Glassworks and filling plants check that the mouth of an ampoule runs true to its body, because a leaning stem cracks or leaks when it is sealed. They need a bench ampoule roundness tester that turns a container, measures the run-out at its mouth, and also gives the axis deviation of small bottles.

One laboratory operator uses it through an eight-hour shift. The bench sees broken glass and spilt water, and is wiped with alcohol; the room is at 10 to 35 °C. Results must be shown, printed on 57 mm paper and sent through a nine-pin RS-232 port. Power is 220 V, 50 Hz, through a standard C13 cord. The machine must satisfy IEC 61010-1.

The maker is a small machining and sheet-metal firm. It will not pay for moulds or casting patterns, and one fitter builds each machine.

| Need | Target or limit |
|---|---|
| Volume | 100 a year |
| Bench space, without cord | 480 wide × 400 deep mm |
| Height, stowed | 620 mm |
| Mass, for two people to carry | 45 kg |
| Container diameter | 8 to 45 mm |
| Container mass, filled | 1 kg |
| Height of mouth above the container's seat | 60 to 240 mm, without resetting by hand |
| Run-out covered | 8 mm |
| Resolution; error after calibration | 0.002 mm; ±0.05 mm |
| Spacing of readings round the mouth | 2° at most |
| Force on the glass while measuring | 2 N at most |
| Downward push of any powered part on hand or glass | 25 N at most |
| Rate, one kind of container | 40 an hour |
| Factory cost | 3,000 euros |

The designer's answer:

## What the glass asks for

Forty containers an hour leaves 90 s each. The highest mouth is 240 mm above its seat, so small errors in the turning axis grow on the way up. Lowering the contact by power endangers both glass and fingers. These three facts shape the machine.

## Turning glass about a fixed axis

1. **A vertical chuck.** A 90° V-block would be cheaper, but between 8 and 45 mm containers the axis shifts by (22.5 − 4) × √2 = 26 mm, so the gauge needs resetting, and filled containers would lie down. A bought 160 mm three-jaw scroll chuck keeps one axis and grips 2.5 to 55 mm. Its jaws stand 36 mm above its face, below the lowest mouth. A container narrower than the chuck's 40 mm bore stands on a nylon M6 post, so no metal touches its base; a wider one can stand on the chuck's face.

2. **Bearings 50 mm apart.** The highest mouth is 352 mm above the upper bearing's centre. A difference between the bearings' run-outs is multiplied by 352/50 = 7. Side by side, with centres 15 mm apart, it would be 23. I use a matched, back-to-back pair of 7205 bearings with 35 mm spacers.

3. **Truing and a home mark.** The chuck's adapter has 0.15 mm of play on the platter's 100 mm spigot, so the fitter can tap the chuck true. A vane on the spindle marks the angle from which the remaining repeatable error is subtracted.

4. **A 15:1 table drive.** Chuck and discs have about 0.05 kg m² of inertia. A 5:1 worm box and a 20:60 belt reduce this to 0.05/15² = 0.00022 kg m² at the stepper. The belt alone would leave 25 times as much. A measuring turn at 2 r/min takes 30 s; ten readings a second then lie 1.2° apart.

## One plate between spindle and gauge

5. **The deck is the measuring frame.** Spindle and column bolt to one 12 mm aluminium plate. Using the 1.5 mm steel housing instead would lose stiffness: per width, the plate is (12/1.5)³ × 70/210 = 170 times stiffer in bending. A steel deck would add about 7 kg and take the estimated 39 kg past the 45 kg limit.

## A lift that comes down by its own weight

6. **Stroke.** The mouths span 180 mm. The lift travels 210 mm between buffers, and its sensors stop it 2 mm before each, leaving 206 mm. Two 16 mm rods guide it. A 16 × 5 ball screw drives it at 500 mm/min. The stepper has a power-off brake, since a ball screw can run back.

7. **The carriage only stands on its nut.** The motor gives 0.6 N m × 2 × 2π/5 mm = 1,500 N, or about 1,200 N after losses. With the nut bolted to the carriage, that force would reach a hand. Here the nut sits in a separate yoke, and the carriage rests on it by weight, an estimated 17 N. If something stops the carriage, the yoke sinks away. A sensor trips at 2 mm and stops the descent; 2.6 mm, or 0.3 s, remains before the keeper screws pull. If the sensor sticks at "clear" or its board fails, they can pull with the motor's 1,200 N. At the bottom the upright stays 26 mm above the deck; ISO 13854 asks 25 mm for a finger.

## Holding the contact still

8. **Stand.** A 12 mm upright and a 10 mm arm carry the gauge. One knob locks height, swing, tilt and reach. In the middle setting, 1.5 N at the contact bends the upright by 1.5 × (156³ − 78³)/3/EI = 0.009 mm. Most of this is constant and drops out of a difference.

9. **Indicator.** The cost aim rules out an inductive probe with its own amplifier, so I buy a digital indicator with 12.7 mm of travel and 0.001 mm resolution. For 8 mm of run-out its plunger must stand at mid-travel on a true mouth: 6.35 mm each way then covers the ±4 mm. The mouth's crest also moves 4 mm to each side, and a mouth under about 8 mm wide would swing clear of a pointed contact. The plunger therefore carries a level blade of hardened stainless steel, 12 mm wide. Its flat is 11 mm, which leaves 11/2 − 4 = 1.5 mm for aiming by eye. The operator pushes the plunger in by hand while the contact passes the rim. It sends by Bluetooth, so no gauge lead drags on the arm; a polycarbonate window lets the signal into the steel housing.

## Shards, spills and mains

10. **Barriers.** The bearing housing's fixed neck rises 7 mm above the deck into a recess in the platter, and an O-ring seals it in the deck. An acetal cup in the chuck's bore catches shards and lifts out by its post. Two bellows close the column's slot.

11. **Housing.** A wrapped sheet wall and a 50° console need no moulds. Screen and printer face the operator. Foam tape seals the glass to the overlay. The mains earth goes to a wall stud, then to floor and supply; the deck has its own earth lead. The control board comes out below on a tray. Two rear hatches reach plugs and belts.

## Making 100 a year

- Sheet parts: laser cut and bent, so shape changes need no tools. The large panels are brushed because they do not fit the tumbler.
- Deck, column plates, carriage, yoke and gauge block: milled aluminium. Seats that must align share a set-up.
- Spindle: turned, then ground between centres. Both bearing seats in its housing are one bore.
- Platter and adapter: bore, spigot and face turned in one chucking.
- Contact blade: turned, milled flat on both sides and hardened; its face is ground last.
- Bought: chuck, bearings, ball screw, worm box, motors, belts, indicator, screen, printer, supply and drivers.

## Order of assembly

1. Weld and coat the housing; fit screen, printer, inlet and ports.
2. Fit the equipped floor, then plug in the board and close its tray.
3. Build the spindle unit and bolt it under the deck; add collar, pulley, vane and locknut.
4. Build the column from its foot plate upward and dowel it to the deck.
5. Add drives, belts, bellows and covers.
6. Lower the deck into the housing; connect it through the hatches.
7. Mount the platter. Bolt the adapter to the chuck's back and slide in the sample cup from below; then screw the adapter loosely to the platter, tap the chuck true and tighten the screws.
8. Add the stand. The blade does not pass the holder's 8 mm bore, so screw it into the plunger once the gauge's stem is through, and set it level with thread locker. Test the earthing and calibrate.

## Check against the brief

| Target | Verdict |
|---|---|
| 100 a year | Not shown: no moulds or patterns, but the fitter's hours are still to be added up |
| Bench space | Met: 430 × 363 mm of 480 × 400 |
| Stowed height | Met: 540 of 620 mm with the lift lowered; the gauge reaches about 670 mm at the top of the lift in its middle setting |
| Mass | Met by the sum of parts, about 39 kg; to be weighed |
| Diameter | Range met: 2.5 to 55 mm for 8 to 45; bare steel jaws can crack thin glass, so they need soft pads, not yet designed |
| Container mass | Designed for 30 N; post to be tested |
| Mouth height | Met with the arm set level and its clamp 20 to 45 mm above the gauge block: 206 mm of powered travel for a span of 180 mm |
| Run-out | Met: set to mid-travel, the plunger has 6.35 mm each way for ±4 mm, and the blade's flat reaches 5.5 mm to each side for a crest that moves 4 mm |
| Resolution | Met: 0.001 of 0.002 mm |
| Error | To be tested; chuck error that changes with diameter does not cancel until a correction for each size is worked out, and the blade's flatness and squareness add to the error |
| Reading spacing | Met: 12°/s over ten readings is 1.2°, of 2° allowed |
| Force on glass | 1.5 N specified; to be tested |
| Downward push | 17 N estimated; to be tested with bellows fitted; missed if the lift-off sensor sticks at "clear" or its board fails |
| Rate | To be tested: 30 s turning and 24 s for 100 mm of lift each way leave 36 s for handling |
| IEC 61010-1 | Missed until the three weak spots below are gone; then to be tested |
| Cost | Not costed; bought mechanisms and a sheet housing serve it; to be priced before release |
| Axis deviation of bottles | Half the spread of a turn's readings; to be tested |
| Results | Screen, 57 mm printer and nine-pin RS-232 port are drawn; to be tried with the software |
| Power | Met: C14 inlet, 220 V supply; 3.4 A used of 4.5 A at 24 V |
| Shift and room | To be tested over eight hours at 10 and 35 °C, coin cell included |
| Spills and alcohol | To be tested; wiping strips the oil from chuck and discs, so a rustproof finish must be found |

Three weak spots must go. There is no chuck guard or separate emergency stop, only the mains switch. A clear guard over the jaws must stop the table when opened, and a front button must cut the 24 V to both motors and the brake; the guard's room beside the gauge, the time it costs, and the button's place and wiring are to be worked out. Upward the lift still has 1,200 N, so nothing may stand over the arm. The upward drive must give way and stop when something blocks it; the spring or clutch for this is to be worked out. Downward, a second stop, independent of the board, must back up the lift-off sensor; its circuit is still to be drawn.

Weak spots I accept: yearly greasing needs a column cover off, the board is reached with the machine on its back, and work on the drives means taking off chuck and platter and lifting out a deck that still weighs about 17 kg.

The model that follows has none of these changes yet; all must be in and tried before release.

design.py (build123d, millimetres) builds the pieces and their assembly, and ends with product, the parts list, where each made piece names the folder of its shop programs. Its other words: bodies: what moves as one, the first standing still; joins: how the copies of a body hold; joints: a tree, each at 0 in the pose drawn; stops: copies that meet at the end of a range; couples: gears, screws, belts and cables; order: each copy with the way it comes from, and how far; show: about six seconds of the product at work; slings: cloth or cord fast to two bodies; in_place: wound, tied or threaded where it sits; yearly: how many are made in a year; spec: the ratings, loads, sizes and flows of such a product; turn: leaves its place by turning; drives: what moves each axis; tools: tool points with their payload; unit: two parts of one bought reducer or screw; harnesses: wires and cables with their ends, holds and runs, cut to length. Part 1 of 5:

FILE: design.py
"""Ampoule roundness tester: console, turntable with chuck, lifting column, gauge stand."""

from math import acos, copysign, cos, degrees, pi, radians, sin, sqrt, tan

from build123d import *


# ---------------------------------------------------------------- Sizes

# Metric screws, by thread diameter
PITCH = {3: 0.5, 4: 0.7, 5: 0.8, 6: 1, 8: 1.25}
TAP_DRILL = {3: 2.5, 4: 3.3, 5: 4.2, 6: 5, 8: 6.8}
CLEARANCE = {3: 3.4, 4: 4.5, 5: 5.5, 6: 6.6, 8: 9}
COUNTERBORE = {3: (6.5, 4.5), 4: (7.5, 4.5), 5: (9.5, 5.5), 6: (11, 6.5), 8: (15, 8.5)}
CAP_HEAD = {3: (5.5, 2.5), 4: (7, 3), 5: (8.5, 4), 6: (10, 5), 8: (13, 6)}  # ISO 4762: head, key
BUTTON_HEAD = {3: (5.7, 1.65, 2), 4: (7.6, 2.2, 2.5), 5: (9.5, 2.75, 3)}  # ISO 7380: head, height, key
CLINCH = {3: (4.2, 6.3, 1.5), 4: (5.4, 7.9, 2), 5: (6.4, 8.7, 2)}  # shank, body, height
STANDOFF_D, COUNTERSINK_D = 4.2, 6.8  # both for M3
WASHER_T = 0.8
SLIP, SPIGOT_PLAY = 0.05, 0.03  # both come off the shaft
REAM_STOCK, REAM_RUN_OUT = 0.2, 0.75  # the drill before a reamer is so much smaller, and goes so much deeper
EDGE = 0.5
SHEET, THICK_SHEET = 1.5, 2
SHEET_EDGE = 0.3  # brushed off the large panels' cut edges where a hand meets them

# Housing
WIDTH, DEPTH, CORNER_R = 422, 358, 20
SKIRT_Z, CREASE_Z, RIM_Z = 18, 67, 168
SLOPE = 50
SLOPE_L = (RIM_Z - CREASE_Z) / sin(radians(SLOPE))
BROW_Y = -DEPTH / 2 + SLOPE_L * cos(radians(SLOPE))
BROW_FLANGE = 14
INNER_X, INNER_Y = WIDTH / 2 - SHEET, DEPTH / 2 - SHEET
SEAM_GAP = 0.2  # butt weld in the middle of the rear wall
KNEE, STEP_Y = (BROW_Y + SHEET * tan(radians(SLOPE / 2)), RIM_Z - SHEET), BROW_Y + BROW_FLANGE + SEAM_GAP
DECK_ANGLE, FLOOR_ANGLE = (25, 5), (20, 4)  # leg and thickness
DECK_RAIL_L, FLOOR_RAIL_L = 236, 370
MOTOR_NOTCH, MOTOR_NOTCH_R, MOTOR_NOTCH_X = (80, 11), 6, 58  # in the deck rail: the table's motor rises through it with the deck
FLOOR_Z, FLOOR_GAP = 21, 1
FLOOR_TOP = FLOOR_Z + THICK_SHEET
FLOOR_SCREW_X, FLOOR_SCREW_Y = (-170, 0, 170), 166
FOOT_INSET, FOOT_TOP_D, FOOT_SOLE_D, FOOT_WEB = 40, 32.5, 24, 10
FEET = [(i * (WIDTH / 2 - FOOT_INSET), j * (DEPTH / 2 - FOOT_INSET)) for j in (-1, 1) for i in (-1, 1)]
VENT_L, VENT_W, VENT_PITCH, VENT_COUNT = 40, 3, 10, 10
HATCH_VENTS, FLOOR_VENTS, TRAY_VENTS = [(0, 12)], [(10, 10)], [(0, 0)]  # air comes in by floor and tray, and leaves by the hatch covers
HATCH, HATCH_R, HATCH_X, HATCH_Z = (144, 78), 6, (-97, 97), 119  # two in the rear wall, for the deck's plugs and the belts
HATCH_COVER, HATCH_SCREWS = (176, 90), (162, 66)

# Deck
DECK_T, DECK_FRONT, DECK_BEVEL, DECK_NOSE_R = 12, -97, 5, 2
DECK_Z = RIM_Z + DECK_T
DECK_SCREW_X, DECK_SCREW_Y, DECK_SCREW_SPAN = 201, 40, 220
DECK_SCREWS = [(i * DECK_SCREW_X, DECK_SCREW_Y + j * DECK_SCREW_SPAN / 2) for i in (-1, 1) for j in (-1, 1)]
DECK_TAP = 8.5  # blind threads in the underside

# Console: x across, y up the slope from the crease, z out of the panel
CONSOLE = Plane((0, -DEPTH / 2, CREASE_Z), (1, 0, 0), (0, -sin(radians(SLOPE)), cos(radians(SLOPE))))
OVERLAY_T, OVERLAY_INSET, OVERLAY_R = 0.5, 5, 30
SCREEN_AT, SCREEN_WINDOW, SCREEN_R = (79, 69), (155, 87), 3
SCREEN_HOLES, SCREEN_STANDOFF = (180, 92), 10
SCREEN_GLASS, GLASS_ROOM, SCREEN_TAPE_T = (165, 100), 1.5, 1  # the overlay laps the glass, and the steel stands clear of it
SCREEN_CUTOUT = [side + 2 * GLASS_ROOM for side in SCREEN_GLASS]
PRINTER_AT, PRINTER_BEZEL, PRINTER_PROUD = (-120, 68), (113, 66), 4
PRINTER_CUTOUT, PRINTER_DEEP, PRINTER_SCREW_SPAN = (103, 57), 50, 80
PRINTER_CLAMP_W, PRINTER_CLAMP_FOOT, PRINTER_CLAMP_SPAN = 24, 14, PRINTER_CUTOUT[0] + 4 + SHEET
PAD_W, PAD_T, PAD_SQUEEZE = 10, 4, 1.3
PAD_Z, PAD_SPAN = PAD_SQUEEZE - PAD_T - SHEET - OVERLAY_T, PRINTER_CLAMP_SPAN + 2 * PRINTER_CLAMP_FOOT - PAD_W
DOOR, DOOR_T, DOOR_GAP = (95, 49), 3, 0.7
DOOR_PIVOT = (0, -DOOR[1] / 2 + DOOR_T / 2, PRINTER_PROUD - DOOR_T / 2)
PAPER_D, PAPER_W, PAPER_Z = 38, 57, -22
SCREEN_SOCKET, PRINTER_SOCKET = (-55, 0), (25, 20)

# Mains inlet (IEC 60320 C14) and rear sockets
INLET_Y, INLET_Z, INLET_SCREW_SPAN, INLET_T = 100, 58, 40, 3
INLET = Plane((WIDTH / 2, INLET_Y, INLET_Z), (0, 1, 0), (1, 0, 0))
INLET_MOUTH, INLET_PINS = 17, {"N": (15, -7), "L": (15, 7), "PE": (19, 0)}
INLET_CUTOUT, INLET_DEEP = (52.5, 28), 18
INLET_TABS = {**INLET_PINS, "L in": (-9, 7), "L out": (-19, 7), "N in": (-9, -7), "N out": (-19, -7)}  # in and out: the switch
TAB, FUSE_DEEP, FUSE_TAB_SPAN = (4.8, 0.8, 8), 28, 7
ROCKER_AT, ROCKER_THROW = (-14, 0, 1), 24
PORT_Z, FUSE_X, SERIAL_X, ANTENNA_X = 61, 150, -30, -95
ROUND_PORT_D, SERIAL_CUTOUT, SERIAL_SCREW_SPAN = 12, (18.5, 11), 25
SERIAL_PINS = [(2.77 * k, -1.42) for k in range(-2, 3)] + [(2.77 * (k + 0.5), 1.42) for k in range(-2, 2)]  # DE-9
SERIAL_DEEP, PORT_THREAD_L, PORT_FLAT, PORT_PLAY = 13, 10, 5.2, 0.25  # the flat keeps the fuse holder from turning
ANTENNA, ANTENNA_FEED, RADIO_OPENING, RADIO_WINDOW = (40, 10, 1), (6, 4, 3), (60, 20), (80, 32, 2)
WALL_STUDS, DECK_EARTH_AT = [(110, PORT_Z), (180, HATCH_Z)], (163, 167)  # the second stud is for the deck alone
EARTH_BLADE, EARTH_TAB_W, EARTH_TAB_REACH, EARTH_TAB_H = (6.3, 8), 8, 7, 13  # the deck's earth lead plugs on just inside the right hatch
EARTH_NUT_H, RING_T, STUD_RINGS = 3.2, 0.8, (2, 2, 1)  # each ring lies under a nut of its own

# Electrics on the floor
SUPPLY_AT, SUPPLY, SUPPLY_SCREW_SPAN = (125, 5), (97, 129, 30), 78
DRIVERS_AT, DRIVER, DRIVER_SCREW_SPAN, DRIVER_FOOT = [(-125, 93), (-125, -32)], (75.5, 118, 34), 112, 3
TERMINALS, TERMINAL_PITCH, TERMINAL_INSET, TERMINAL_Z = ["L", "N", "PE", "V-1", "V-2", "V+1", "V+2"], 9.5, 5, 15
DRIVER_HEADERS, HEADER_Z, HEADER_PROUD = {"steps": (-32, 3.81, 6), "power": (12, 5.08, 2), "motor": (33, 5.08, 4)}, 20, 2  # y, pitch, ways
BOARD_AT, BOARD, BOARD_R, BOARD_STANDOFF = (25, -112), (150, 80, 1.6), 3, 12
BOARD_HOLES = [(x, y) for x in (-70, 0, 70) for y in (-35, 35)]
TRAY, TRAY_OPENING, TRAY_HOLES = (188, 98), (160, 88), (174, 50)  # the board comes out through the floor on its tray
TRAY_Z = FLOOR_Z - SHEET
BOARD_Z = TRAY_Z + BOARD_STANDOFF
FLOOR_STUD_AT = (130, 135)

# The board's JST sockets: reference, series, middle and angle, nets from pin 1 on
BOARD_SOCKETS = {
    "power": ("J1", "VH", (68, 18, 90), ["24V_IN", "GND"]),
    "table steps": ("J2", "XH", (-54, 33, 0), ["+5V", "TABLE_PUL", "+5V", "TABLE_DIR", "+5V", "TABLE_ENA"]),
    "lift steps": ("J3", "XH", (-69, 16, 90), ["+5V", "LIFT_PUL", "+5V", "LIFT_DIR", "+5V", "LIFT_ENA"]),
    "home": ("J4", "XH", (-36, 33, 0), ["+24V", "HOME", "GND"]),
    "serial": ("J5", "XH", (-21, 33, 0), [None, "RS232_TX", "RS232_RX", None, "GND"]),  # numbered as the DE-9; the only five-way plug, so it fits no 24 V socket
    "screen": ("J6", "XH", (13, 33, 0), ["+5V", "SCREEN_RX", "SCREEN_TX", "GND"]),
    "printer": ("J7", "XH", (-69, -16, 90), ["+5V", "+5V", "PRINTER_TX", None, "PRINTER_BUSY", "GND", "GND"]),
    "top limit": ("J8", "XH", (28, 33, 0), ["+24V", "LIMIT_TOP", "GND"]),
    "foot limit": ("J9", "XH", (41, 33, 0), ["+24V", "LIMIT_FOOT", "GND"]),
    "brake": ("J10", "XH", (53, 33, 0), ["+24V", "BRAKE"]),
    "lift-off": ("J11", "XH", (41, 23, 0), ["+24V", "LIFT_OFF", "GND"]),
}
XH_PITCH, XH_H = 2.5, 7
RADIO_AT, RADIO_SOCKET = (8, -2), (6, 4.5, 3.2)  # the Bluetooth module and its U.FL socket

# Turntable
TABLE_X, TABLE_Y = -80.5, 25
NECK_D, NECK_GAP = 60, 4.5
DISC_D, PLATTER_T, ADAPTER_T, DISC_PCD = 200, 10, 12, 180
PLATTER_Z = DECK_Z + NECK_GAP
ADAPTER_Z = PLATTER_Z + PLATTER_T
CHUCK_Z = ADAPTER_Z + ADAPTER_T
DISC_SPIGOT_D, DISC_SPIGOT_H, TRUING_PLAY = 100, 4, 0.15  # the chuck is tapped true before the adapter's screws are tightened
LABYRINTH_H, LABYRINTH_GAP = 3, 0.5  # the neck stands still, and rises into a recess in the platter
NECK_BORE, NECK_TOP = NECK_D - 5, PLATTER_Z + LABYRINTH_H - LABYRINTH_GAP
CORD_D, NECK_HOLE_D, NECK_SEAL_D, NECK_SEAL_H = 2, NECK_D + 0.2, NECK_D + 5.5, 1.5  # an O-ring seals the neck in the deck
FLANGE_D, FLANGE_T, NOSE_D, NOSE_H, NOSE_PCD = NECK_BORE - 2 * LABYRINTH_GAP, 15, 25, 8, 41
BEARING_7205, BEARING_6000 = (25, 52, 15, 33.6), (10, 26, 8, 15.1)  # bore, outside, width, inner ring
JOURNAL_D, SEAT_D, BEARING_W = BEARING_7205[:3]
SPACER_L, SHOULDER_D, LIP_D = 35, 32, 46
STACK_TOP = RIM_Z - 1
STACK_FOOT = STACK_TOP - 2 * BEARING_W - SPACER_L
BEARINGS_Z = (STACK_TOP - BEARING_W, STACK_FOOT)
CARTRIDGE_D, CARTRIDGE_FLANGE_D, CARTRIDGE_FLANGE_T, CARTRIDGE_PCD = 72, 98, 9, 85
PILOT_D, PILOT_H = 70, 3
COVER_T, COVER_SPIGOT, COVER_PCD = 4, 3, 62
COVER_NIP = 0.5  # the cover stands off the housing, so that its spigot clamps the outer rings
COVER_Z = STACK_FOOT - COVER_SPIGOT
CARTRIDGE_FOOT = COVER_Z + COVER_NIP
COLLAR_L, PULLEY_SEAT_D = 10, 22
TABLE_PULLEY_Z = STACK_FOOT - COLLAR_L
KEY_W, KEY_L, KEY_IN_SHAFT, KEY_IN_HUB = 6, 16, 3.5, 2.8  # DIN 6885
LOCK_THREAD, LOCK_PITCH, LOCK_THREAD_L = 20, 1, 9  # KM4, M20 x 1
RELIEF_W, RELIEF_D, THREAD_RELIEF_D, SEAT_OVERRUN, CENTRE_D = 2.5, 24.4, 18.4, 3, 5

# Chuck: plain back 160, recess 130, three M8 on 142
CHUCK_D, CHUCK_H = 160, 65
CHUCK_BORE, RECESS_D, RECESS_H, CHUCK_PCD = 40, 130, 5, 142
JAW_ANGLES, PINION_ANGLES = (0, 120, 240), (300, 60, 180)
JAW_W, JAW_WEB, JAW_STEP, JAW_RISE, JAW_PROUD, JAW_OPEN = 18, 13, 20, 15, 36, 8
RIB_TOP, RIB_FOOT, SLOT_DEEP = 2, 12, 14
GRIP_RANGE = (2.5, 55)  # with the fitted jaws; the reverse set that comes with the chuck takes 55 to 145
PINION_Z, PINION_D, PINION_PROUD, KEY_SQUARE = 30, 25, 1, 12
SCROLL_BORE, SCROLL_D, SCROLL_PITCH, SPIRAL_START, SPIRAL_TURNS = 60, 125, 8, 34, 3.25
CROWN_TEETH, PINION_TEETH, CROWN_OUT, CROWN_IN, CROWN_ROOT = 60, 10, 60, 44, 13
SCROLL_BACK = CROWN_ROOT * CROWN_IN / CROWN_OUT
CHUCK_COVER_T, CHUCK_COVER_PCD, PINION_PILOT_D = 5, 50, 10
CHUCK_PIN_AT, CHUCK_PIN_D, CHUCK_PIN_L = (71, 12.6), 5, 36

# Sample rest: a cup in the chuck's bore, under the jaws, with a post that is level with the chuck's face
REST_Z = ADAPTER_Z + DISC_SPIGOT_H
REST_D, REST_H = CHUCK_BORE - 0.3, CHUCK_Z + CHUCK_H - SLOT_DEEP - 1 - REST_Z
WELL_D, WELL_DEEP, REST_GROOVE_D, REST_GROOVE = 33, 20, 36.5, (REST_H - 6, REST_H - 3)
POST_THREAD, POST_L, POST_TAP, POST_RANGE = 6, 50, 31, (-15, 16)

# Motors (NEMA 23) and 5M belts
MOTOR_W, MOTOR_L, MOTOR_FLANGE, MOTOR_HOLES, MOTOR_PILOT = 57, 56, 5, 47.14, 38.1
MOTOR_SHAFT_D, MOTOR_SHAFT_L, SHAFT_FLAT, BRAKE_L = 8, 21, 0.5, 36
MOTOR_SOCKET, BRAKE_LEAD = (MOTOR_W / 2, 0, 8 - MOTOR_L), (0, MOTOR_W / 2 + 2, -MOTOR_L - BRAKE_L / 2)
BELT_PITCH, BELT_W, BELT_BACK, PITCH_LINE = 5, 9, 1.7, 0.57
MOTOR_TEETH, TABLE_TEETH, SCREW_TEETH, TABLE_BELT_L, LIFT_BELT_L = 20, 60, 40, 410, 325
PULLEY_L, PULLEY_HUB, PULLEY_GAP = 21, 8, 4
BELT_LINE = (PULLEY_L + PULLEY_HUB) / 2
BRACKET_FLANGE, TAKE_UP = 20, 14
LIFT_BRACKET_L, LIFT_BRACKET_INSIDE, LIFT_SLOTS = 64, 68, (96, 36)
TABLE_BRACKET_L, TABLE_BRACKET_INSIDE, TABLE_SLOTS = 80, 84, (112, 44)

# The table's worm box 030
WORM_RATIO, WORM_OFFSET, WORM_D, WORM_HUMP_R = 5, 30, 20, 27
BOX_W, BOX_H, BOX_SPIGOT_D, BOX_SPIGOT_H, BOX_PCD, BOX_TAP = 80, 58, 55, 2.5, 65, 11
BOX_INPUT, BOX_FLANGE_T, OUTPUT_HUB_D, OUTPUT_D, OUTPUT_KEY, OUTPUT_PULLEY_HUB = 55, 8, 25, 14, (5, 2.3), 28  # key: width, depth in the hub
OUTPUT_KEY_TOP = OUTPUT_D / 2 + 2

# The table's home: a vane under the pulley passes a slotted sensor
VANE_R, VANE_W, LOCKNUT_D = 59, 10, 32
VANE_Z = TABLE_PULLEY_Z - PULLEY_L - SHEET
HOME_R, HOME_BRACKET_W, HOME_BRACKET_FOOT, HOME_BRACKET_TOE, HOME_SCREWS = 67.5, 32, 24, 16, [(16, -9), (16, 9)]
HOME_DROP = RIM_Z - VANE_Z - SHEET / 2
HOME = Plane((TABLE_X + HOME_R, TABLE_Y, RIM_Z - HOME_DROP), (0, 0, 1), (-1, 0, 0))

# Column
COLUMN_X, COLUMN_Y, COLUMN_W, COLUMN_H, COLUMN_SLOT = 115.5, 116, 118, 352, 50
CAP_W, CAP_T, CAP_SCREW_SPAN, ROD_SPAN = 120, 8, 60, 80
CAP_TAP = 5.5  # blind threads for the upper bellows
CAP_Z = DECK_Z + COLUMN_H
LIFT_Z = DECK_Z + COLUMN_H / 2
COLUMN_INNER = COLUMN_W / 2 - SHEET
COVER_H = COLUMN_H - 0.8
END_PLATE_T, END_PLATE_FRONT, HEAD_LIP_D = 20, -41.5, 22
HEAD_FLOAT = 2.5  # room over the screw's upper bearing; the lengths that place it stray by 1.8 at most
HEAD_Z = CAP_Z - END_PLATE_T
COVER_SCREW_X, END_SCREW_SPAN = (30, 46), COLUMN_H - END_PLATE_T
COLUMN_SCREWS = [(x, y) for x in (-46, 46) for y in (-30, 32)]
COLUMN_DOWELS, DOWEL_D, DOWEL_L = [(-30, -30), (30, -30)], 5, 16
DOWEL_SLOT, DOWEL_SLOT_DEEP = (9, DOWEL_D + SLIP), DOWEL_L / 2 + 1  # in the foot plate, along the line of the dowels
CABLE_HOLE_AT, CABLE_HOLE_D = (20, 38), 12
RODS = [(-ROD_SPAN / 2, 0), (ROD_SPAN / 2, 0)]
CAP_SCREWS = [(0, -CAP_SCREW_SPAN / 2), (0, CAP_SCREW_SPAN / 2)]
ROD_D, ROD_SEAT, ROD_THREADS = 16, 10, [(6, 15), (4, 13)]  # threads: size and depth, foot then head
ROD_L = COLUMN_H - 2 * (END_PLATE_T - ROD_SEAT)
BUSH_D, BUSH_L, OVER_GROOVES, CLIP_GROOVE_D, CLIP_GROOVE_W, CLIP_T = 26, 68, 49.8, 24.9, 1.3, 1.2  # LME16 long
BUFFER_H = 12
YOKE, YOKE_BUSH_D, NUT_ROOM_D, NUT_PASSAGE_D = (104, 52, 10), 18, 50, 29
YOKE_HUB_W, YOKE_HUB_H = 50, 15
YOKE_Z = -BUSH_L / 2 - YOKE[2]
LIFT_TOP = (COLUMN_H - BUSH_L) / 2 - END_PLATE_T - BUFFER_H
LIFT_FOOT = YOKE[2] - LIFT_TOP  # on the lower buffers the upright stays 26 over the deck; ISO 13854 asks 25
STROKE = LIFT_TOP - LIFT_FOOT
CARRIAGE, CARRIAGE_GROOVE = (112, 50, OVER_GROOVES - 2 * CLIP_GROOVE_W), 2
KEEPER_D, KEEPER_L, KEEPER_HEAD, KEEPER_THREAD, KEEPER_THREAD_L = 6, 25, (10, 4.5, 3), 5, 9.5  # ISO 7379; head: diameter, height, key
KEEPERS, KEEPER_HOLE_D, KEEPER_TAP = [(-30, 18), (30, -18)], 7, 11
LOST_MOTION = KEEPER_L + CARRIAGE[2] / 2 + YOKE_Z  # so far can the carriage rise off its yoke
SCREW_D, SCREW_LEAD, SCREW_JOURNAL, SCREW_JOURNAL_L, SCREW_END_D = 16, 5, 12, 36, 10
NUT_D, NUT_L, NUT_FLANGE_D, NUT_FLANGE_T, NUT_FLATS, NUT_PCD = 28, 42, 48, 10, 40, 38  # ball nut 16
NUT_HOLES = [(NUT_PCD / 2 * cos(radians(a)), NUT_PCD / 2 * sin(radians(a))) for a in (45, 90, 135, 225, 270, 315)]
NIPPLE_ANGLE, NIPPLE_THREAD, NIPPLE_THREAD_L, GREASE_WAY_D = 112.5, 6, 5, 2
END_GROOVE_D, END_CLIP_T, HEAD_JOURNAL_L = 9.6, 1, 11  # DIN 471 10 x 1
SUPPORT_D, SUPPORT_L, SUPPORT_FLANGE_T, SUPPORT_PCD, SUPPORT_FLANGE_D = 36, 17, 10, 44, 54  # FK12
SUPPORT_COUNTERBORE, SCREW_LOCKNUT = (8, 4), (21, 7.6)  # FK12 and GUK M12 x 1
SCREW_Z = DECK_Z + SUPPORT_L
LIFT_PULLEY_Z = SCREW_Z - SCREW_JOURNAL_L - PULLEY_L
RAIL_W, RAIL_T, RAIL_L, RAIL_Y, RAIL_NOTCH = 30, 5, 346, 49, 42
LIFT_OFF_Z, LIFT_OFF_TRIP = 8, 2  # the carriage's sensor, and the rise at which the flag darkens it
FLAG_H, FLAG_REACH, FLAG_BLADE_W, FLAG_NOTCH, FLAG_NECK, FLAG_FOOT = 40, 15.5, 9, 5, (8, 12), (3, 41)
FLAG_Z, FLAG_SCREWS = LIFT_OFF_Z - FLAG_H / 2, [(x, YOKE_Z + YOKE[2] / 2) for x in (8, 36)]
OVERTRAVEL, SENSOR_HOLES, SENSOR_BASE = 2, 19, 3.5
SENSOR, SENSOR_LEAD, SENSOR_CABLE_D = (26, 13), (6, 2), 3
RAIL_TIES, LOOP_TIE, TIE_HOLE_D = [(9, y) for y in (90, -5, -90)], (-9, 10), 4
P_CLIP_AT, P_CLIP_BORE, P_CLIP_T, P_CLIP_W, P_CLIP_REACH = (-41, 0), 3, 1, 9, 9  # holds the moving end of the carriage's lead
P_CLIP_R = P_CLIP_BORE / 2 + P_CLIP_T

# Bellows
FOLDS, BELLOWS_BAR_H, BELLOWS_SCREW_SPAN, BELLOWS_Y = 13, 8, 30, -50.5
BELLOWS_W, BELLOWS_DEEP, FABRIC_T, GUIDE_LAP = 70, 12, 0.5, 16
BELLOWS_SCREWS = [(i * BELLOWS_SCREW_SPAN / 2, BELLOWS_Y) for i in (-1, 1)]
STRIP_T = 3

# Gauge stand
BLOCK_W, BLOCK_DEEP, BLOCK_H, BLOCK_FRONT, BLOCK_NECK = 75, 24, 40, 21, 46
BLOCK_SCREW_SPAN, BLOCK_FILLET, GROOVE_W = 37, 8.5, BLOCK_NECK + 0.1
BELLOWS_H = (COLUMN_H - BLOCK_H) / 2 - BELLOWS_BAR_H - STRIP_T
BELLOWS_FEET = (DECK_Z, LIFT_Z + BLOCK_H / 2)
UPRIGHT_X, UPRIGHT_Z, UPRIGHT_D, UPRIGHT_L = 78, 306, 12, 186
UPRIGHT_Y, GROUND_UPRIGHT = BLOCK_FRONT + BLOCK_DEEP / 2, UPRIGHT_D - SPIGOT_PLAY
LIMITS = {"foot limit": LIFT_FOOT + OVERTRAVEL + FLAG_Z, "top limit": LIFT_TOP - OVERTRAVEL + FLAG_Z + FLAG_H}
SENSOR_SCREWS = [(i * SENSOR_HOLES / 2, z) for i in (-1, 1) for z in LIMITS.values()]
CLAMP_Z, CLAMP_H, CLAMP_T, CLAMP_SPAN, CLAMP_R = 454, 16, 18, 19, 4
CLAMP_SLIT, CLAMP_CHEEK, KNOB_L, KNOB_ROOM = 1, 4, 10, 2.5
CLAMP_STEP_X = CLAMP_H / 2 + KNOB_ROOM - CLAMP_SPAN
CLAMP_BACK, CLAMP_RELIEF_D = 1.5, 8  # a relief in the bore thins the back, so that 45 N shuts the clamp
CLAMP_RELIEF_X = (CLAMP_T - CLAMP_RELIEF_D) / 2 - CLAMP_BACK
EYE_D, EYE_END, SLEEVE_L = 13, 7, 14.5
CONE_ANGLE, CONE_L, CONE_GAP, EYE_CHAMFER = 15, 5, 0.5, 2  # the angle is a side's
TAPER, SEAT_DEEP = 2 * tan(radians(CONE_ANGLE)), CONE_L + 1
THRUST_D, THRUST_T = 12, 4.5  # F6-12M
KNOB_THREAD_L = KNOB_L + CONE_GAP - THRUST_T
UPRIGHT_SCREW_L, UPRIGHT_NOTCH_W, UPRIGHT_NOTCH_Y = 8, 6, 5.5  # the screw's tip sits in a notch, which fixes the upright's height
STAND_THREAD, STAND_BORE, THREAD_SPARE = 6, 6.1, 3  # spare: thread beyond the seat of its nut
ARM_D, ARM_L, ARM_Y, ARM_ANGLE, ARM_REACH, ARM_TIP = 10, 184, 15.5, 45, 110, 8
ARM_FLATS, ARM_FLAT_L = 8, 12
HOLDER_D, HOLDER_END = 11, 5.5
THUMB_NUT_L, HOLDER_NECK, HOLDER_CONE_D, HOLDER_SLIT = 6, 5, 8, 0.6
GAUGE_Y, GAUGE_D, GAUGE_FRONT, GAUGE_BACK, GAUGE_OFFSET = 2, 56.5, 16, 8, 34.5
CELL_LID_AT, CELL_LID_D = (8, 10), 24
STEM_D, STEM_END, PLUNGER_D, PLUNGER_TIP, PLUNGER_STROKE = 8, 47, 4.5, 72.5, 12.7
BLADE_W, BLADE_T, BLADE_DEEP, BLADE_L, BLADE_SHANK_D = 12, 1.5, 4, 8, 5  # the crest of a mouth 4 off the axis moves 4 to each side
BLADE_THREAD, BLADE_PITCH, BLADE_THREAD_L = 2.5, 0.45, 5
PIVOT = Vector(UPRIGHT_X - CLAMP_SPAN, ARM_Y, CLAMP_Z)
ARM_WAY = Vector(-cos(radians(ARM_ANGLE)), 0, sin(radians(ARM_ANGLE)))
WRIST = PIVOT + ARM_WAY * ARM_REACH
GAUGE = Plane((WRIST.X + GAUGE_OFFSET, GAUGE_Y, WRIST.Z), (1, 0, 0), (0, -1, 0))

UP, DOWN, LEFT, RIGHT, FRONT, REAR = (0, 0, 1), (0, 0, -1), (-1, 0, 0), (1, 0, 0), (0, -1, 0), (0, 1, 0)
ON, UNDER = (Align.CENTER, Align.CENTER, Align.MIN), (Align.CENTER, Align.CENTER, Align.MAX)

# Tie mounts: where each sticks, the way it faces, the way its bundle runs
MOUNT_W, MOUNT_H = 19, 4.5
FLOOR_TIES = {name: ((x, y, FLOOR_TOP), UP, along) for name, x, y, along in (
    ("mains", 149, 102, FRONT), ("24 V", 80, 98, LEFT), ("24 V rear", 10, 76, LEFT), ("24 V side", 66, 50, FRONT), ("24 V front", 66, 2, FRONT),
    ("24 V left", 25, -22, LEFT), ("signal front", -22, -26, REAR), ("signal middle", -22, 42, REAR), ("signal rear", -22, 112, REAR),
    ("lift motor", 40, 44, RIGHT), ("table motor", -58, 146, REAR), ("sensors right", 168, -72, LEFT), ("sensors left", 122, -72, LEFT), ("sensors front", 40, -52, LEFT))}
WALL_TIES = {"table motor wall": ((-155, INNER_Y, PORT_Z), FRONT, LEFT)}
SIDE_TIES = {name: ((INNER_X, y, z), LEFT, along) for name, y, z, along in (("sensors rear", 95, 115, FRONT), ("sensors side", 0, 115, FRONT), ("sensors wall", -72, 85, DOWN))}
DECK_TIES = {name: ((x, y, RIM_Z), DOWN, along) for name, x, y, along in (
    ("deck front", 25, -10, RIGHT), ("deck middle", 135, -10, RIGHT), ("deck side", 172, 90, REAR), ("deck rear", 106, 166, LEFT))}
TIES = {**FLOOR_TIES, **WALL_TIES, **SIDE_TIES, **DECK_TIES}


def ring_seat(layer):
    """Height of a ring terminal on its stud."""
    return WASHER_T + layer * (RING_T + EARTH_NUT_H)


def pulley_radius(teeth):
    """Outside radius of a 5M pulley."""
    return teeth * BELT_PITCH / (2 * pi) - PITCH_LINE


def centre_distance(teeth, belt_length):
    """From the motor's pulley to the driven one."""
    free = belt_length - (teeth + MOTOR_TEETH) * BELT_PITCH / 2
    return (free + sqrt(free**2 - 8 * (pulley_radius(teeth) - pulley_radius(MOTOR_TEETH)) ** 2)) / 4


# The middle of the worm box, and of each motor's face: the table's motor points to the right, the lift's up
GEARBOX = Vector(TABLE_X, TABLE_Y + centre_distance(TABLE_TEETH, TABLE_BELT_L), TABLE_PULLEY_Z + PULLEY_GAP + BOX_H / 2)
TABLE_MOTOR = GEARBOX - (BOX_INPUT, WORM_OFFSET, 0)
LIFT_MOTOR = Vector(COLUMN_X - centre_distance(SCREW_TEETH, LIFT_BELT_L), COLUMN_Y, LIFT_PULLEY_Z - PULLEY_GAP)
TABLE_BRACKET_DEEP, LIFT_BRACKET_DEEP = RIM_Z - GEARBOX.Z - BOX_H / 2, RIM_Z - LIFT_MOTOR.Z


# ---------------------------------------------------------------- Features


def facing(way, *points):
    """Places on a face that looks that way."""
    return [Plane(point, (0, 1, 0) if way[0] else (1, 0, 0), way).location for point in points]


def level(z, points, way=UP):
    """Places of a plan pattern at one height."""
    return facing(way, *[(x, y, z) for x, y in points])


def radial(angle):
    return cos(radians(angle)), sin(radians(angle)), 0


def circle_of(pcd, count, start=0):
    return [(pcd / 2 * cos(radians(start + 360 * k / count)), pcd / 2 * sin(radians(start + 360 * k / count))) for k in range(count)]


def corners_of(x_span, y_span, centre=(0, 0)):
    return [(centre[0] + i * x_span / 2, centre[1] + j * y_span / 2) for i in (-1, 1) for j in (-1, 1)]


def pair_of(x_span, y_span, centre=(0, 0)):
    return [(centre[0] + i * x_span / 2, centre[1] + i * y_span / 2) for i in (-1, 1)]


def drill(places, diameter, depth):
    with Locations(*places):
        Cylinder(diameter / 2, depth, align=UNDER, mode=Mode.SUBTRACT)


def tap_blind(places, size, depth):
    """A thread, with its core hole two pitches deeper."""
    drill(places, TAP_DRILL[size], depth + 2 * PITCH[size])
    drill(places, size, depth)


def counterbore(places, size, depth):
    drill(places, CLEARANCE[size], depth)
    drill(places, *COUNTERBORE[size])


def turned(*corners):
    """Half section about Z from (diameter, z) corners; a third number chamfers that corner."""
    with BuildSketch(Plane.XZ) as section:
        Polygon(*[(c[0] / 2, c[1]) for c in corners], align=None)
        for d, z, size in (c for c in corners if len(c) == 3):
            chamfer(section.vertices().sort_by_distance((d / 2, z, 0))[0], size)
    return section.sketch


def folded(plane, thickness, corners):
    """Section of a folded sheet along its middle line; the inside radius is one thickness."""
    with BuildSketch(plane) as section:
        with BuildLine():
            FilletPolyline(*corners, radius=1.5 * thickness)
        trace(line_width=thickness)
    return section.sketch


def hexagon(z, across_flats):
    with BuildSketch(Plane.XY.offset(z)) as outline:
        RegularPolygon(across_flats / 2, 6, major_radius=False)
    return outline.sketch


def vents(plane, centres):
    with BuildSketch(plane) as slots:
        with Locations(*centres), GridLocations(VENT_PITCH, 0, VENT_COUNT, 1):
            SlotOverall(VENT_L, VENT_W, rotation=90)
    return slots.sketch


def socket(places, width, across, proud, deep):
    """A connector's shroud with its mouth."""
    with Locations(*places), Locations((0, 0, proud)):
        Box(width, across, proud, align=UNDER)
        Box(width - 1.6, across - 1.6, deep, align=UNDER, mode=Mode.SUBTRACT)


def xh_socket(places, ways):
    """JST XH."""
    socket(places, XH_PITCH * ways + 2.4, 5.8, XH_H, 5)


def console_windows(screen_size, screen_radius):
    with BuildSketch() as windows:
        with Locations(SCREEN_AT):
            RectangleRounded(*screen_size, screen_radius)
        with Locations(PRINTER_AT):
            RectangleRounded(*PRINTER_CUTOUT, 1)
    return windows.sketch


# ---------------------------------------------------------------- Housing


def under_console(y):
    """Height of the console panel's underside."""
    return CREASE_Z + (y + DEPTH / 2) * tan(radians(SLOPE)) - SHEET / cos(radians(SLOPE))


def corner_height(angle):
    """Height of the wall's edge in a front corner, from 0 degrees at the front to 90 at the side."""
    radius = CORNER_R - SHEET * sin(radians(SLOPE)) * cos(radians(angle))
    return under_console(CORNER_R - DEPTH / 2 - radius * cos(radians(angle)))


def make_housing_wall():
    """One strip, wrapped round four corners and welded at the rear."""
    corner_x, corner_y = WIDTH / 2 - CORNER_R, CORNER_R - DEPTH / 2
    with BuildPart() as corner_waste:
        for angle in range(-15, 106, 15):
            with BuildSketch(Plane((corner_x, corner_y, 0), radial(angle - 90), radial(angle - 180))):
                with Locations((CORNER_R, corner_height(angle))):
                    Rectangle(CORNER_R / 2, 2 * CORNER_R, align=(Align.CENTER, Align.MIN))
        loft()
        with Locations((corner_x, corner_y)):
            Box(WIDTH, DEPTH, RIM_Z, align=(Align.MIN, Align.MAX, Align.MIN), mode=Mode.INTERSECT)
        mirror(about=Plane.YZ)
    with BuildPart() as wall:
        with BuildSketch(Plane.XY.offset(SKIRT_Z)):
            RectangleRounded(WIDTH, DEPTH, CORNER_R)
            RectangleRounded(2 * INNER_X, 2 * INNER_Y, CORNER_R - SHEET, mode=Mode.SUBTRACT)
            Rectangle(SEAM_GAP, DEPTH, align=(Align.CENTER, Align.MIN), mode=Mode.SUBTRACT)
        extrude(amount=RIM_Z - SKIRT_Z)
        with BuildSketch(Plane.YZ) as slope:
            Polygon((-DEPTH, corner_height(90)), (corner_y, corner_height(90)), KNEE, (STEP_Y, KNEE[1]), (STEP_Y, RIM_Z), (-DEPTH, RIM_Z), align=None)
            fillet(slope.vertices().sort_by_distance((*KNEE, 0))[0], SHEET)
        extrude(amount=WIDTH, both=True, mode=Mode.SUBTRACT)
        with Locations((0, -DEPTH / 2, corner_height(0))):
            Box(2 * corner_x, CORNER_R, RIM_Z, align=ON, mode=Mode.SUBTRACT)
        add(corner_waste.part, mode=Mode.SUBTRACT)
        skirt, *_, rim = wall.edges().filter_by(lambda edge: edge.length > 2 * SHEET).group_by(Axis.Z)
        chamfer(skirt + rim, SHEET_EDGE)
        with BuildSketch(INLET):
            RectangleRounded(*INLET_CUTOUT, 1)
            with Locations(*pair_of(0, INLET_SCREW_SPAN)):
                Circle(CLINCH[3][0] / 2)
        extrude(amount=-SHEET, mode=Mode.SUBTRACT)
        # Rear wall: radio window, serial port, fuse, earth studs and hatches
        rear = Plane.XZ.offset(-DEPTH / 2)
        with BuildSketch(rear):
            with Locations((FUSE_X, PORT_Z)):
                Circle(ROUND_PORT_D / 2 + PORT_PLAY)
                with Locations((PORT_FLAT + PORT_PLAY, 0)):
                    Rectangle(ROUND_PORT_D, ROUND_PORT_D, align=(Align.MIN, Align.CENTER), mode=Mode.SUBTRACT)
            with Locations((ANTENNA_X, PORT_Z)):
                RectangleRounded(*RADIO_OPENING, 3)
            with Locations((SERIAL_X, PORT_Z)):
                RectangleRounded(*SERIAL_CUTOUT, 1)
                with Locations(*pair_of(SERIAL_SCREW_SPAN, 0)):
                    Circle(CLEARANCE[3] / 2)
            with Locations(*WALL_STUDS):
                Circle(4 / 2)
            with Locations(*[(x, HATCH_Z) for x in HATCH_X]):
                RectangleRounded(*HATCH, HATCH_R)
                with Locations(*corners_of(*HATCH_SCREWS)):
                    Circle(CLINCH[4][0] / 2)
        extrude(amount=SHEET, mode=Mode.SUBTRACT)
        mouths = [wire for half in wall.faces().group_by(Axis.Y)[-1] for wire in half.inner_wires()]
        chamfer([edge for wire in mouths if wire.length > 4 * ROUND_PORT_D for edge in wire.edges()], SHEET_EDGE)
    return wall.part


def make_hatch_cover():
    """Earthed by its screws, whose seats are left bare."""
    with BuildPart() as cover:
        with BuildSketch():
            RectangleRounded(*HATCH_COVER, HATCH_R)
        extrude(amount=SHEET)
        drill(level(SHEET, corners_of(*HATCH_SCREWS)), CLEARANCE[4], SHEET)
        extrude(vents(Plane.XY, HATCH_VENTS), SHEET, mode=Mode.SUBTRACT)
    return cover.part


def console_line():
    short = SHEET / 2 * tan(radians(SLOPE / 2))
    brow, flange = SLOPE_L - short, BROW_FLANGE - short
    return [(0, -SHEET / 2), (brow, -SHEET / 2), (brow + flange * cos(radians(SLOPE)), -SHEET / 2 - flange * sin(radians(SLOPE)))]


def make_console_panel():
    """Lies on the wall's sloping edge; its flange runs back under the deck."""
    corner_l = CORNER_R / cos(radians(SLOPE))
    with BuildPart() as panel:
        extrude(folded(Plane.YZ, SHEET, console_line()), WIDTH / 2, both=True)
        with BuildSketch():
            with Locations(*pair_of(WIDTH, 0)):
                Rectangle(2 * CORNER_R, 2 * corner_l)
            with Locations(*pair_of(WIDTH - 2 * CORNER_R, 0, (0, corner_l))):
                Ellipse(CORNER_R, corner_l, mode=Mode.SUBTRACT)
        extrude(amount=-SHEET, mode=Mode.SUBTRACT)
        chamfer(panel.faces().sort_by(Axis.Z)[-1].edges().sort_by(Axis.Y)[:-1], SHEET_EDGE)
        extrude(console_windows(SCREEN_CUTOUT, GLASS_ROOM), -SHEET, mode=Mode.SUBTRACT)
        drill(corners_of(*SCREEN_HOLES, SCREEN_AT), STANDOFF_D, SHEET)
    return panel.part


def make_overlay():
    with BuildPart() as overlay:
        with BuildSketch() as outline:
            with Locations((0, SLOPE_L / 2)):
                Rectangle(WIDTH - 2 * OVERLAY_INSET, SLOPE_L - 2 * OVERLAY_INSET)
            fillet(outline.vertices().group_by(Axis.Y)[0], OVERLAY_R)
            fillet(outline.vertices().group_by(Axis.Y)[-1], 1)
        extrude(amount=OVERLAY_T)
        extrude(console_windows(SCREEN_WINDOW, SCREEN_R), OVERLAY_T, mode=Mode.SUBTRACT)
    return overlay.part


DECK_RAIL_HOLES = pair_of(DECK_SCREW_SPAN, 0, (0, INNER_X - DECK_SCREW_X))
FLOOR_RAIL_HOLES = [(x, INNER_Y - FLOOR_SCREW_Y) for x in FLOOR_SCREW_X]


def angle_rail(length, leg, thickness, holes, size):
    """Steel angle along X with its heel on the axis, tapped through the level leg."""
    with BuildPart() as rail:
        with BuildSketch(Plane.YZ):
            Rectangle(leg, thickness, align=Align.MIN)
            Rectangle(thickness, leg, align=Align.MIN)
        extrude(amount=length / 2, both=True)
        drill(level(thickness, holes), size, thickness)
    return rail.part


def make_deck_rail():
    """One shape serves both sides; on the left, its notch lets the deck lift straight up."""
    leg, thickness = DECK_ANGLE
    with BuildPart() as rail:
        add(angle_rail(DECK_RAIL_L, leg, thickness, DECK_RAIL_HOLES, 5))
        with BuildSketch(), Locations((MOTOR_NOTCH_X, leg)):
            RectangleRounded(MOTOR_NOTCH[0], 2 * MOTOR_NOTCH[1], MOTOR_NOTCH_R)
        extrude(amount=thickness, mode=Mode.SUBTRACT)
    return rail.part


def make_floor_rail():
    return angle_rail(FLOOR_RAIL_L, *FLOOR_ANGLE, FLOOR_RAIL_HOLES, 4)


FLOOR_SCREWS = [(x, j * FLOOR_SCREW_Y) for j in (-1, 1) for x in FLOOR_SCREW_X]
DRIVER_SCREWS = [point for centre in DRIVERS_AT for point in pair_of(0, DRIVER_SCREW_SPAN, centre)]
SUPPLY_SCREWS = pair_of(0, SUPPLY_SCREW_SPAN, SUPPLY_AT)
BOARD_SCREWS = [(BOARD_AT[0] + x, BOARD_AT[1] + y) for x, y in BOARD_HOLES]
TRAY_SCREWS = corners_of(*TRAY_HOLES, BOARD_AT)


def make_floor_panel():
    with BuildPart() as floor:
        with BuildSketch():
            RectangleRounded(2 * (INNER_X - FLOOR_GAP), 2 * (INNER_Y - FLOOR_GAP), CORNER_R - SHEET - FLOOR_GAP)
            with Locations(BOARD_AT):
                RectangleRounded(*TRAY_OPENING, HATCH_R, mode=Mode.SUBTRACT)
        extrude(amount=THICK_SHEET)
        extrude(vents(Plane.XY, FLOOR_VENTS), THICK_SHEET, mode=Mode.SUBTRACT)
        chamfer(floor.edges().group_by(Axis.Z)[0], SHEET_EDGE)
        for points, diameter in ((FLOOR_SCREWS, CLEARANCE[4]), (FEET, CLINCH[5][0]), (DRIVER_SCREWS, CLINCH[4][0]),
                                 (SUPPLY_SCREWS, CLEARANCE[3]), (TRAY_SCREWS, CLINCH[3][0]), ([FLOOR_STUD_AT], 4)):
            drill(level(THICK_SHEET, points), diameter, THICK_SHEET)
    return floor.part


def make_board_tray():
    """Shuts the floor's opening from below and carries the control board, whose leads let it come out 60 before they are unplugged."""
    with BuildPart() as tray:
        with BuildSketch():
            RectangleRounded(*TRAY, HATCH_R)
        extrude(amount=SHEET)
        drill(level(SHEET, corners_of(*TRAY_HOLES)), CLEARANCE[3], SHEET)
        drill(level(SHEET, BOARD_HOLES), STANDOFF_D, SHEET)
        extrude(vents(Plane.XY, TRAY_VENTS), SHEET, mode=Mode.SUBTRACT)
    return tray.part


TABLE_SLOT_PLACES = corners_of(*TABLE_SLOTS)[1:]  # the motor lies under the fourth corner
BRACKET_SCREWS = [(GEARBOX.X + x, GEARBOX.Y + y) for x, y in TABLE_SLOT_PLACES] + corners_of(*LIFT_SLOTS[::-1], (LIFT_MOTOR.X, LIFT_MOTOR.Y))
HOME_BRACKET_SCREWS = [(TABLE_X + HOME_R + x, TABLE_Y + y) for x, y in HOME_SCREWS]

def make_deck():
    """The measuring frame: the spindle hangs under it and the column stands on it."""
    with BuildPart() as deck:
        with BuildSketch() as outline:
            with Locations((0, DECK_FRONT)):
                Rectangle(WIDTH, DEPTH / 2 - DECK_FRONT, align=(Align.CENTER, Align.MIN))
            fillet(outline.vertices().group_by(Axis.Y)[-1], CORNER_R)
            fillet(outline.vertices().group_by(Axis.Y)[0], DECK_NOSE_R)
        extrude(amount=DECK_T)
        with BuildSketch(Plane.YZ):
            Polygon((DECK_FRONT, DECK_T - DECK_BEVEL), (DECK_FRONT + DECK_BEVEL, DECK_T), (DECK_FRONT, DECK_T), align=None)
        extrude(amount=WIDTH / 2, both=True, mode=Mode.SUBTRACT)
        counterbore(level(DECK_T, DECK_SCREWS), 5, DECK_T)
        # Seats and threads for spindle, column, brackets and earth lead
        with Locations((TABLE_X, TABLE_Y)):
            drill(facing(DOWN, (0, 0, 0)), NECK_HOLE_D, DECK_T)
            drill(facing(DOWN, (0, 0, 0)), NECK_SEAL_D, PILOT_H + NECK_SEAL_H)
            drill(facing(DOWN, (0, 0, 0)), PILOT_D, PILOT_H + 0.5)
            tap_blind(level(0, circle_of(CARTRIDGE_PCD, 6), DOWN), 5, DECK_TAP)
        with Locations((COLUMN_X, COLUMN_Y, DECK_T)):
            drill([(0, 0)], SUPPORT_FLANGE_D + 2, DECK_T)
            drill(COLUMN_SCREWS, 6, DECK_T)
            drill(COLUMN_DOWELS, DOWEL_D - REAM_STOCK, DOWEL_L / 2 + REAM_RUN_OUT)
            drill(COLUMN_DOWELS, DOWEL_D, DOWEL_L / 2)
            drill([CABLE_HOLE_AT], CABLE_HOLE_D, DECK_T)
            tap_blind(BELLOWS_SCREWS, 3, 7)
        tap_blind(level(0, [*BRACKET_SCREWS, *HOME_BRACKET_SCREWS, DECK_EARTH_AT], DOWN), 4, DECK_TAP)
    return deck.part


def make_foot():
    with BuildPart() as foot:
        revolve(turned((12, 0), (FOOT_SOLE_D, 0, EDGE), (FOOT_TOP_D, FLOOR_Z), (CLEARANCE[5], FLOOR_Z),
                       (CLEARANCE[5], FLOOR_Z - FOOT_WEB), (12, FLOOR_Z - FOOT_WEB)))
    return foot.part


# ---------------------------------------------------------------- Console and electrics


def make_touch_screen():
    """The display under its touch glass, whose border lies behind the overlay."""
    with BuildPart() as screen:
        with BuildSketch(Plane.XY.offset(-SCREEN_STANDOFF)):
            Rectangle(*SCREEN_GLASS)
        extrude(amount=SCREEN_STANDOFF - SCREEN_TAPE_T)
    return screen.part


def make_screen_gasket():
    """An unbroken frame of closed-cell foam tape, adhesive on both faces: it seals the glass to the overlay and cushions it."""
    with BuildPart() as gasket:
        with BuildSketch():
            RectangleRounded(*SCREEN_GLASS, EDGE)
            RectangleRounded(*SCREEN_WINDOW, SCREEN_R, mode=Mode.SUBTRACT)
        extrude(amount=SCREEN_TAPE_T)
    return gasket.part


def make_screen_board():
    with BuildPart() as board:
        with BuildSketch():
            RectangleRounded(SCREEN_HOLES[0] + 10, SCREEN_HOLES[1] + 12, 3)
        extrude(amount=-BOARD[2])
        drill(corners_of(*SCREEN_HOLES), CLEARANCE[3], BOARD[2])
        with Locations((20, 0, -BOARD[2])):
            Box(50, 40, 3, align=UNDER)  # controller's shield
        xh_socket(level(-BOARD[2], [SCREEN_SOCKET], DOWN), 4)
    return board.part


def make_printer_case():
    with BuildPart() as case:
        Box(*PRINTER_BEZEL, PRINTER_PROUD, align=ON)
        fillet(case.edges().filter_by(Axis.Z) + case.edges().group_by(Axis.Z)[-1], 1.5)
        with BuildSketch():
            RectangleRounded(PRINTER_CUTOUT[0] - 0.6, PRINTER_CUTOUT[1] - 0.6, 1.5)
        extrude(amount=-PRINTER_DEEP)
        with Locations((0, 0, PRINTER_PROUD)):
            Box(DOOR[0] + 2 * DOOR_GAP, DOOR[1] + 2 * DOOR_GAP, DOOR_T, align=UNDER, mode=Mode.SUBTRACT)
        # Paper well, door pivots, clamp threads and socket
        with BuildSketch(Plane.YZ):
            SlotCenterToCenter(-2 * PAPER_Z, PAPER_D + 0.1, rotation=90)
        extrude(amount=PAPER_W / 2 + 0.25, both=True, mode=Mode.SUBTRACT)
        with Locations(DOOR_PIVOT):
            Cylinder(0.85, DOOR[0] + 6.2, rotation=(0, 90, 0), mode=Mode.SUBTRACT)
        tap_blind(level(-PRINTER_DEEP, pair_of(PRINTER_SCREW_SPAN, 0), DOWN), 3, 8)
        xh_socket(level(-PRINTER_DEEP, [PRINTER_SOCKET], DOWN), 7)
    return case.part


def make_printer_door():
    """Paper slot, name-plate recess, lamp and feed key; it swings on two pegs."""
    with BuildPart() as door:
        with Locations((0, 0, PRINTER_PROUD)):
            Box(*DOOR, DOOR_T, align=UNDER)
        fillet(door.edges().filter_by(Axis.X).group_by(Axis.Y)[0].sort_by(Axis.Z)[0], DOOR_T / 2)
        with Locations(DOOR_PIVOT):
            Cylinder(0.8, DOOR[0] + 6, rotation=(0, 90, 0))
        face = Plane.XY.offset(PRINTER_PROUD)
        with BuildSketch(face), Locations((0, -14.5)):
            Rectangle(50, 2)
        extrude(amount=-DOOR_T, mode=Mode.SUBTRACT)
        with BuildSketch(face), Locations((-27.5, 15.5)):
            Rectangle(26, 11)
        extrude(amount=-0.6, mode=Mode.SUBTRACT)
        with BuildSketch(face):
            with Locations((18, 19.5)):
                Circle(2.5)
            with Locations((30, 19.5)):
                SlotOverall(8, 5)
        extrude(amount=1)
        fillet(door.edges().group_by(Axis.Z)[-1], 0.7)
    return door.part


def make_paper_roll():
    return ring(12, PAPER_D, PAPER_W)


def printer_clamp_line():
    half, back, foot = PRINTER_CLAMP_SPAN / 2, -SHEET / 2, PRINTER_DEEP + PAD_Z - SHEET / 2
    return [(-half - PRINTER_CLAMP_FOOT, foot), (-half, foot), (-half, back), (half, back), (half, foot), (half + PRINTER_CLAMP_FOOT, foot)]


def make_printer_clamp():
    """A stirrup on the printer's back, whose feet squeeze two pads against the inside of the panel."""
    with BuildPart() as clamp:
        extrude(folded(Plane.XZ, SHEET, printer_clamp_line()), PRINTER_CLAMP_W / 2, both=True)
        drill(pair_of(PRINTER_SCREW_SPAN, 0), CLEARANCE[3], SHEET)
    return clamp.part


def make_printer_pad():
    with BuildPart() as pad:
        Box(PAD_W, PRINTER_CLAMP_W, PAD_T, align=ON)
    return pad.part


def make_mains_inlet():
    with BuildPart() as inlet:
        with BuildSketch() as flange:
            Polygon((29.5, -14), (29.5, 14), (0, 25.5), (-29.5, 14), (-29.5, -14), (0, -25.5), align=None)
            fillet(flange.vertices().filter_by_position(Axis.X, -1, 1), 6)
            fillet(flange.vertices().group_by(Axis.X)[0] + flange.vertices().group_by(Axis.X)[-1], 3)
        extrude(amount=INLET_T)
        with BuildSketch():
            RectangleRounded(INLET_CUTOUT[0] - 0.5, INLET_CUTOUT[1] - 0.5, 1.5)
        extrude(amount=-INLET_DEEP)
        with Locations(*level(INLET_T, pair_of(0, INLET_SCREW_SPAN))):
            CounterSinkHole(CLEARANCE[3] / 2, COUNTERSINK_D / 2, INLET_T, 90)
        with Locations((ROCKER_AT[0], 0, INLET_T + 0.8)):
            Box(20, 25, 0.8, align=UNDER)
            Box(12.4, 19.4, 12, align=UNDER, mode=Mode.SUBTRACT)
        with Locations(ROCKER_AT):
            Cylinder(1.05, 16.2, rotation=(0, 90, 0), mode=Mode.SUBTRACT)
        # IEC 60320 C14 mouth
        with BuildSketch(Plane.XY.offset(INLET_T)) as mouth:
            with Locations((15.5, 0)):
                Rectangle(16.5, 24.5)
            chamfer(mouth.vertices().group_by(Axis.X)[-1], 5)
            fillet(mouth.vertices(), 1)
        extrude(amount=-INLET_MOUTH, mode=Mode.SUBTRACT)
        with Locations(*level(-INLET_DEEP, INLET_TABS.values())):
            Box(*TAB, align=UNDER)
    return inlet.part


def make_inlet_pin():
    with BuildPart() as pin:
        Box(4, 2, 15, align=ON)
        chamfer(pin.edges().group_by(Axis.Z)[-1], EDGE)
    return pin.part


def make_mains_rocker():
    with BuildPart() as rocker:
        with BuildSketch(Plane.YZ):
            with BuildLine():
                Polyline((-2.5, 6.5), (-8.5, 3), (-8.5, -3), (8.5, -3), (8.5, 3))
                RadiusArc((8.5, 3), (-2.5, 6.5), 25)
            make_face()
        extrude(amount=6, both=True)
        Cylinder(1, 16, rotation=(0, 90, 0))
    return rocker.part


def make_fuse_holder():
    with BuildPart() as holder:
        revolve(turned((0, 5), (15, 5, 1), (15, 0), (ROUND_PORT_D, 0), (ROUND_PORT_D, -PORT_THREAD_L), (10, -PORT_THREAD_L), (10, -FUSE_DEEP), (0, -FUSE_DEEP)))
        with Locations((0, 0, 5)):
            Box(9, 1.2, 1.5, align=UNDER, mode=Mode.SUBTRACT)
        with Locations((PORT_FLAT + ROUND_PORT_D / 2, 0)):
            Box(ROUND_PORT_D, ROUND_PORT_D, PORT_THREAD_L, align=UNDER, mode=Mode.SUBTRACT)
        with Locations(*level(-FUSE_DEEP, pair_of(0, FUSE_TAB_SPAN))):
            Box(*TAB, align=UNDER)
    return holder.part


def make_radio_window():
    """Closes the opening through which the indicator's readings enter the steel housing."""
    with BuildPart() as window:
        with BuildSketch():
            RectangleRounded(*RADIO_WINDOW[:2], 3)
        extrude(amount=RADIO_WINDOW[2])
    return window.part


def make_antenna():
    """A flat strip; its coaxial lead leaves the feed toward +X."""
    with BuildPart() as antenna:
        Box(*ANTENNA, align=ON)
        Box(*ANTENNA_FEED, align=ON)
    return antenna.part


def make_serial_port():
    """Nine-pin D-sub, mounted from inside on its tapped flange."""
    with BuildPart() as port:
        with BuildSketch():
            RectangleRounded(31, 12.5, 1)
        extrude(amount=-5)
        with BuildSketch() as shell:
            Trapezoid(17, 8, 80)
            fillet(shell.vertices(), 2)
        extrude(amount=6)
        Box(19, 10, 10, align=UNDER)
        drill(level(6, SERIAL_PINS), 1.1, 5)
        with Locations(*SERIAL_PINS):
            Cylinder(0.7, SERIAL_DEEP, align=UNDER)
        drill(pair_of(SERIAL_SCREW_SPAN, 0), 3, 5)
    return port.part


def make_jack_post():
    """Holds the D-sub by its M3 stud, and takes the plug's 4-40 screw."""
    with BuildPart() as post:
        extrude(hexagon(0, 4.75), 4.8)
        Cylinder(3 / 2, 6, align=UNDER)
        drill([(0, 0, 4.8)], 2.85, 4)
    return post.part
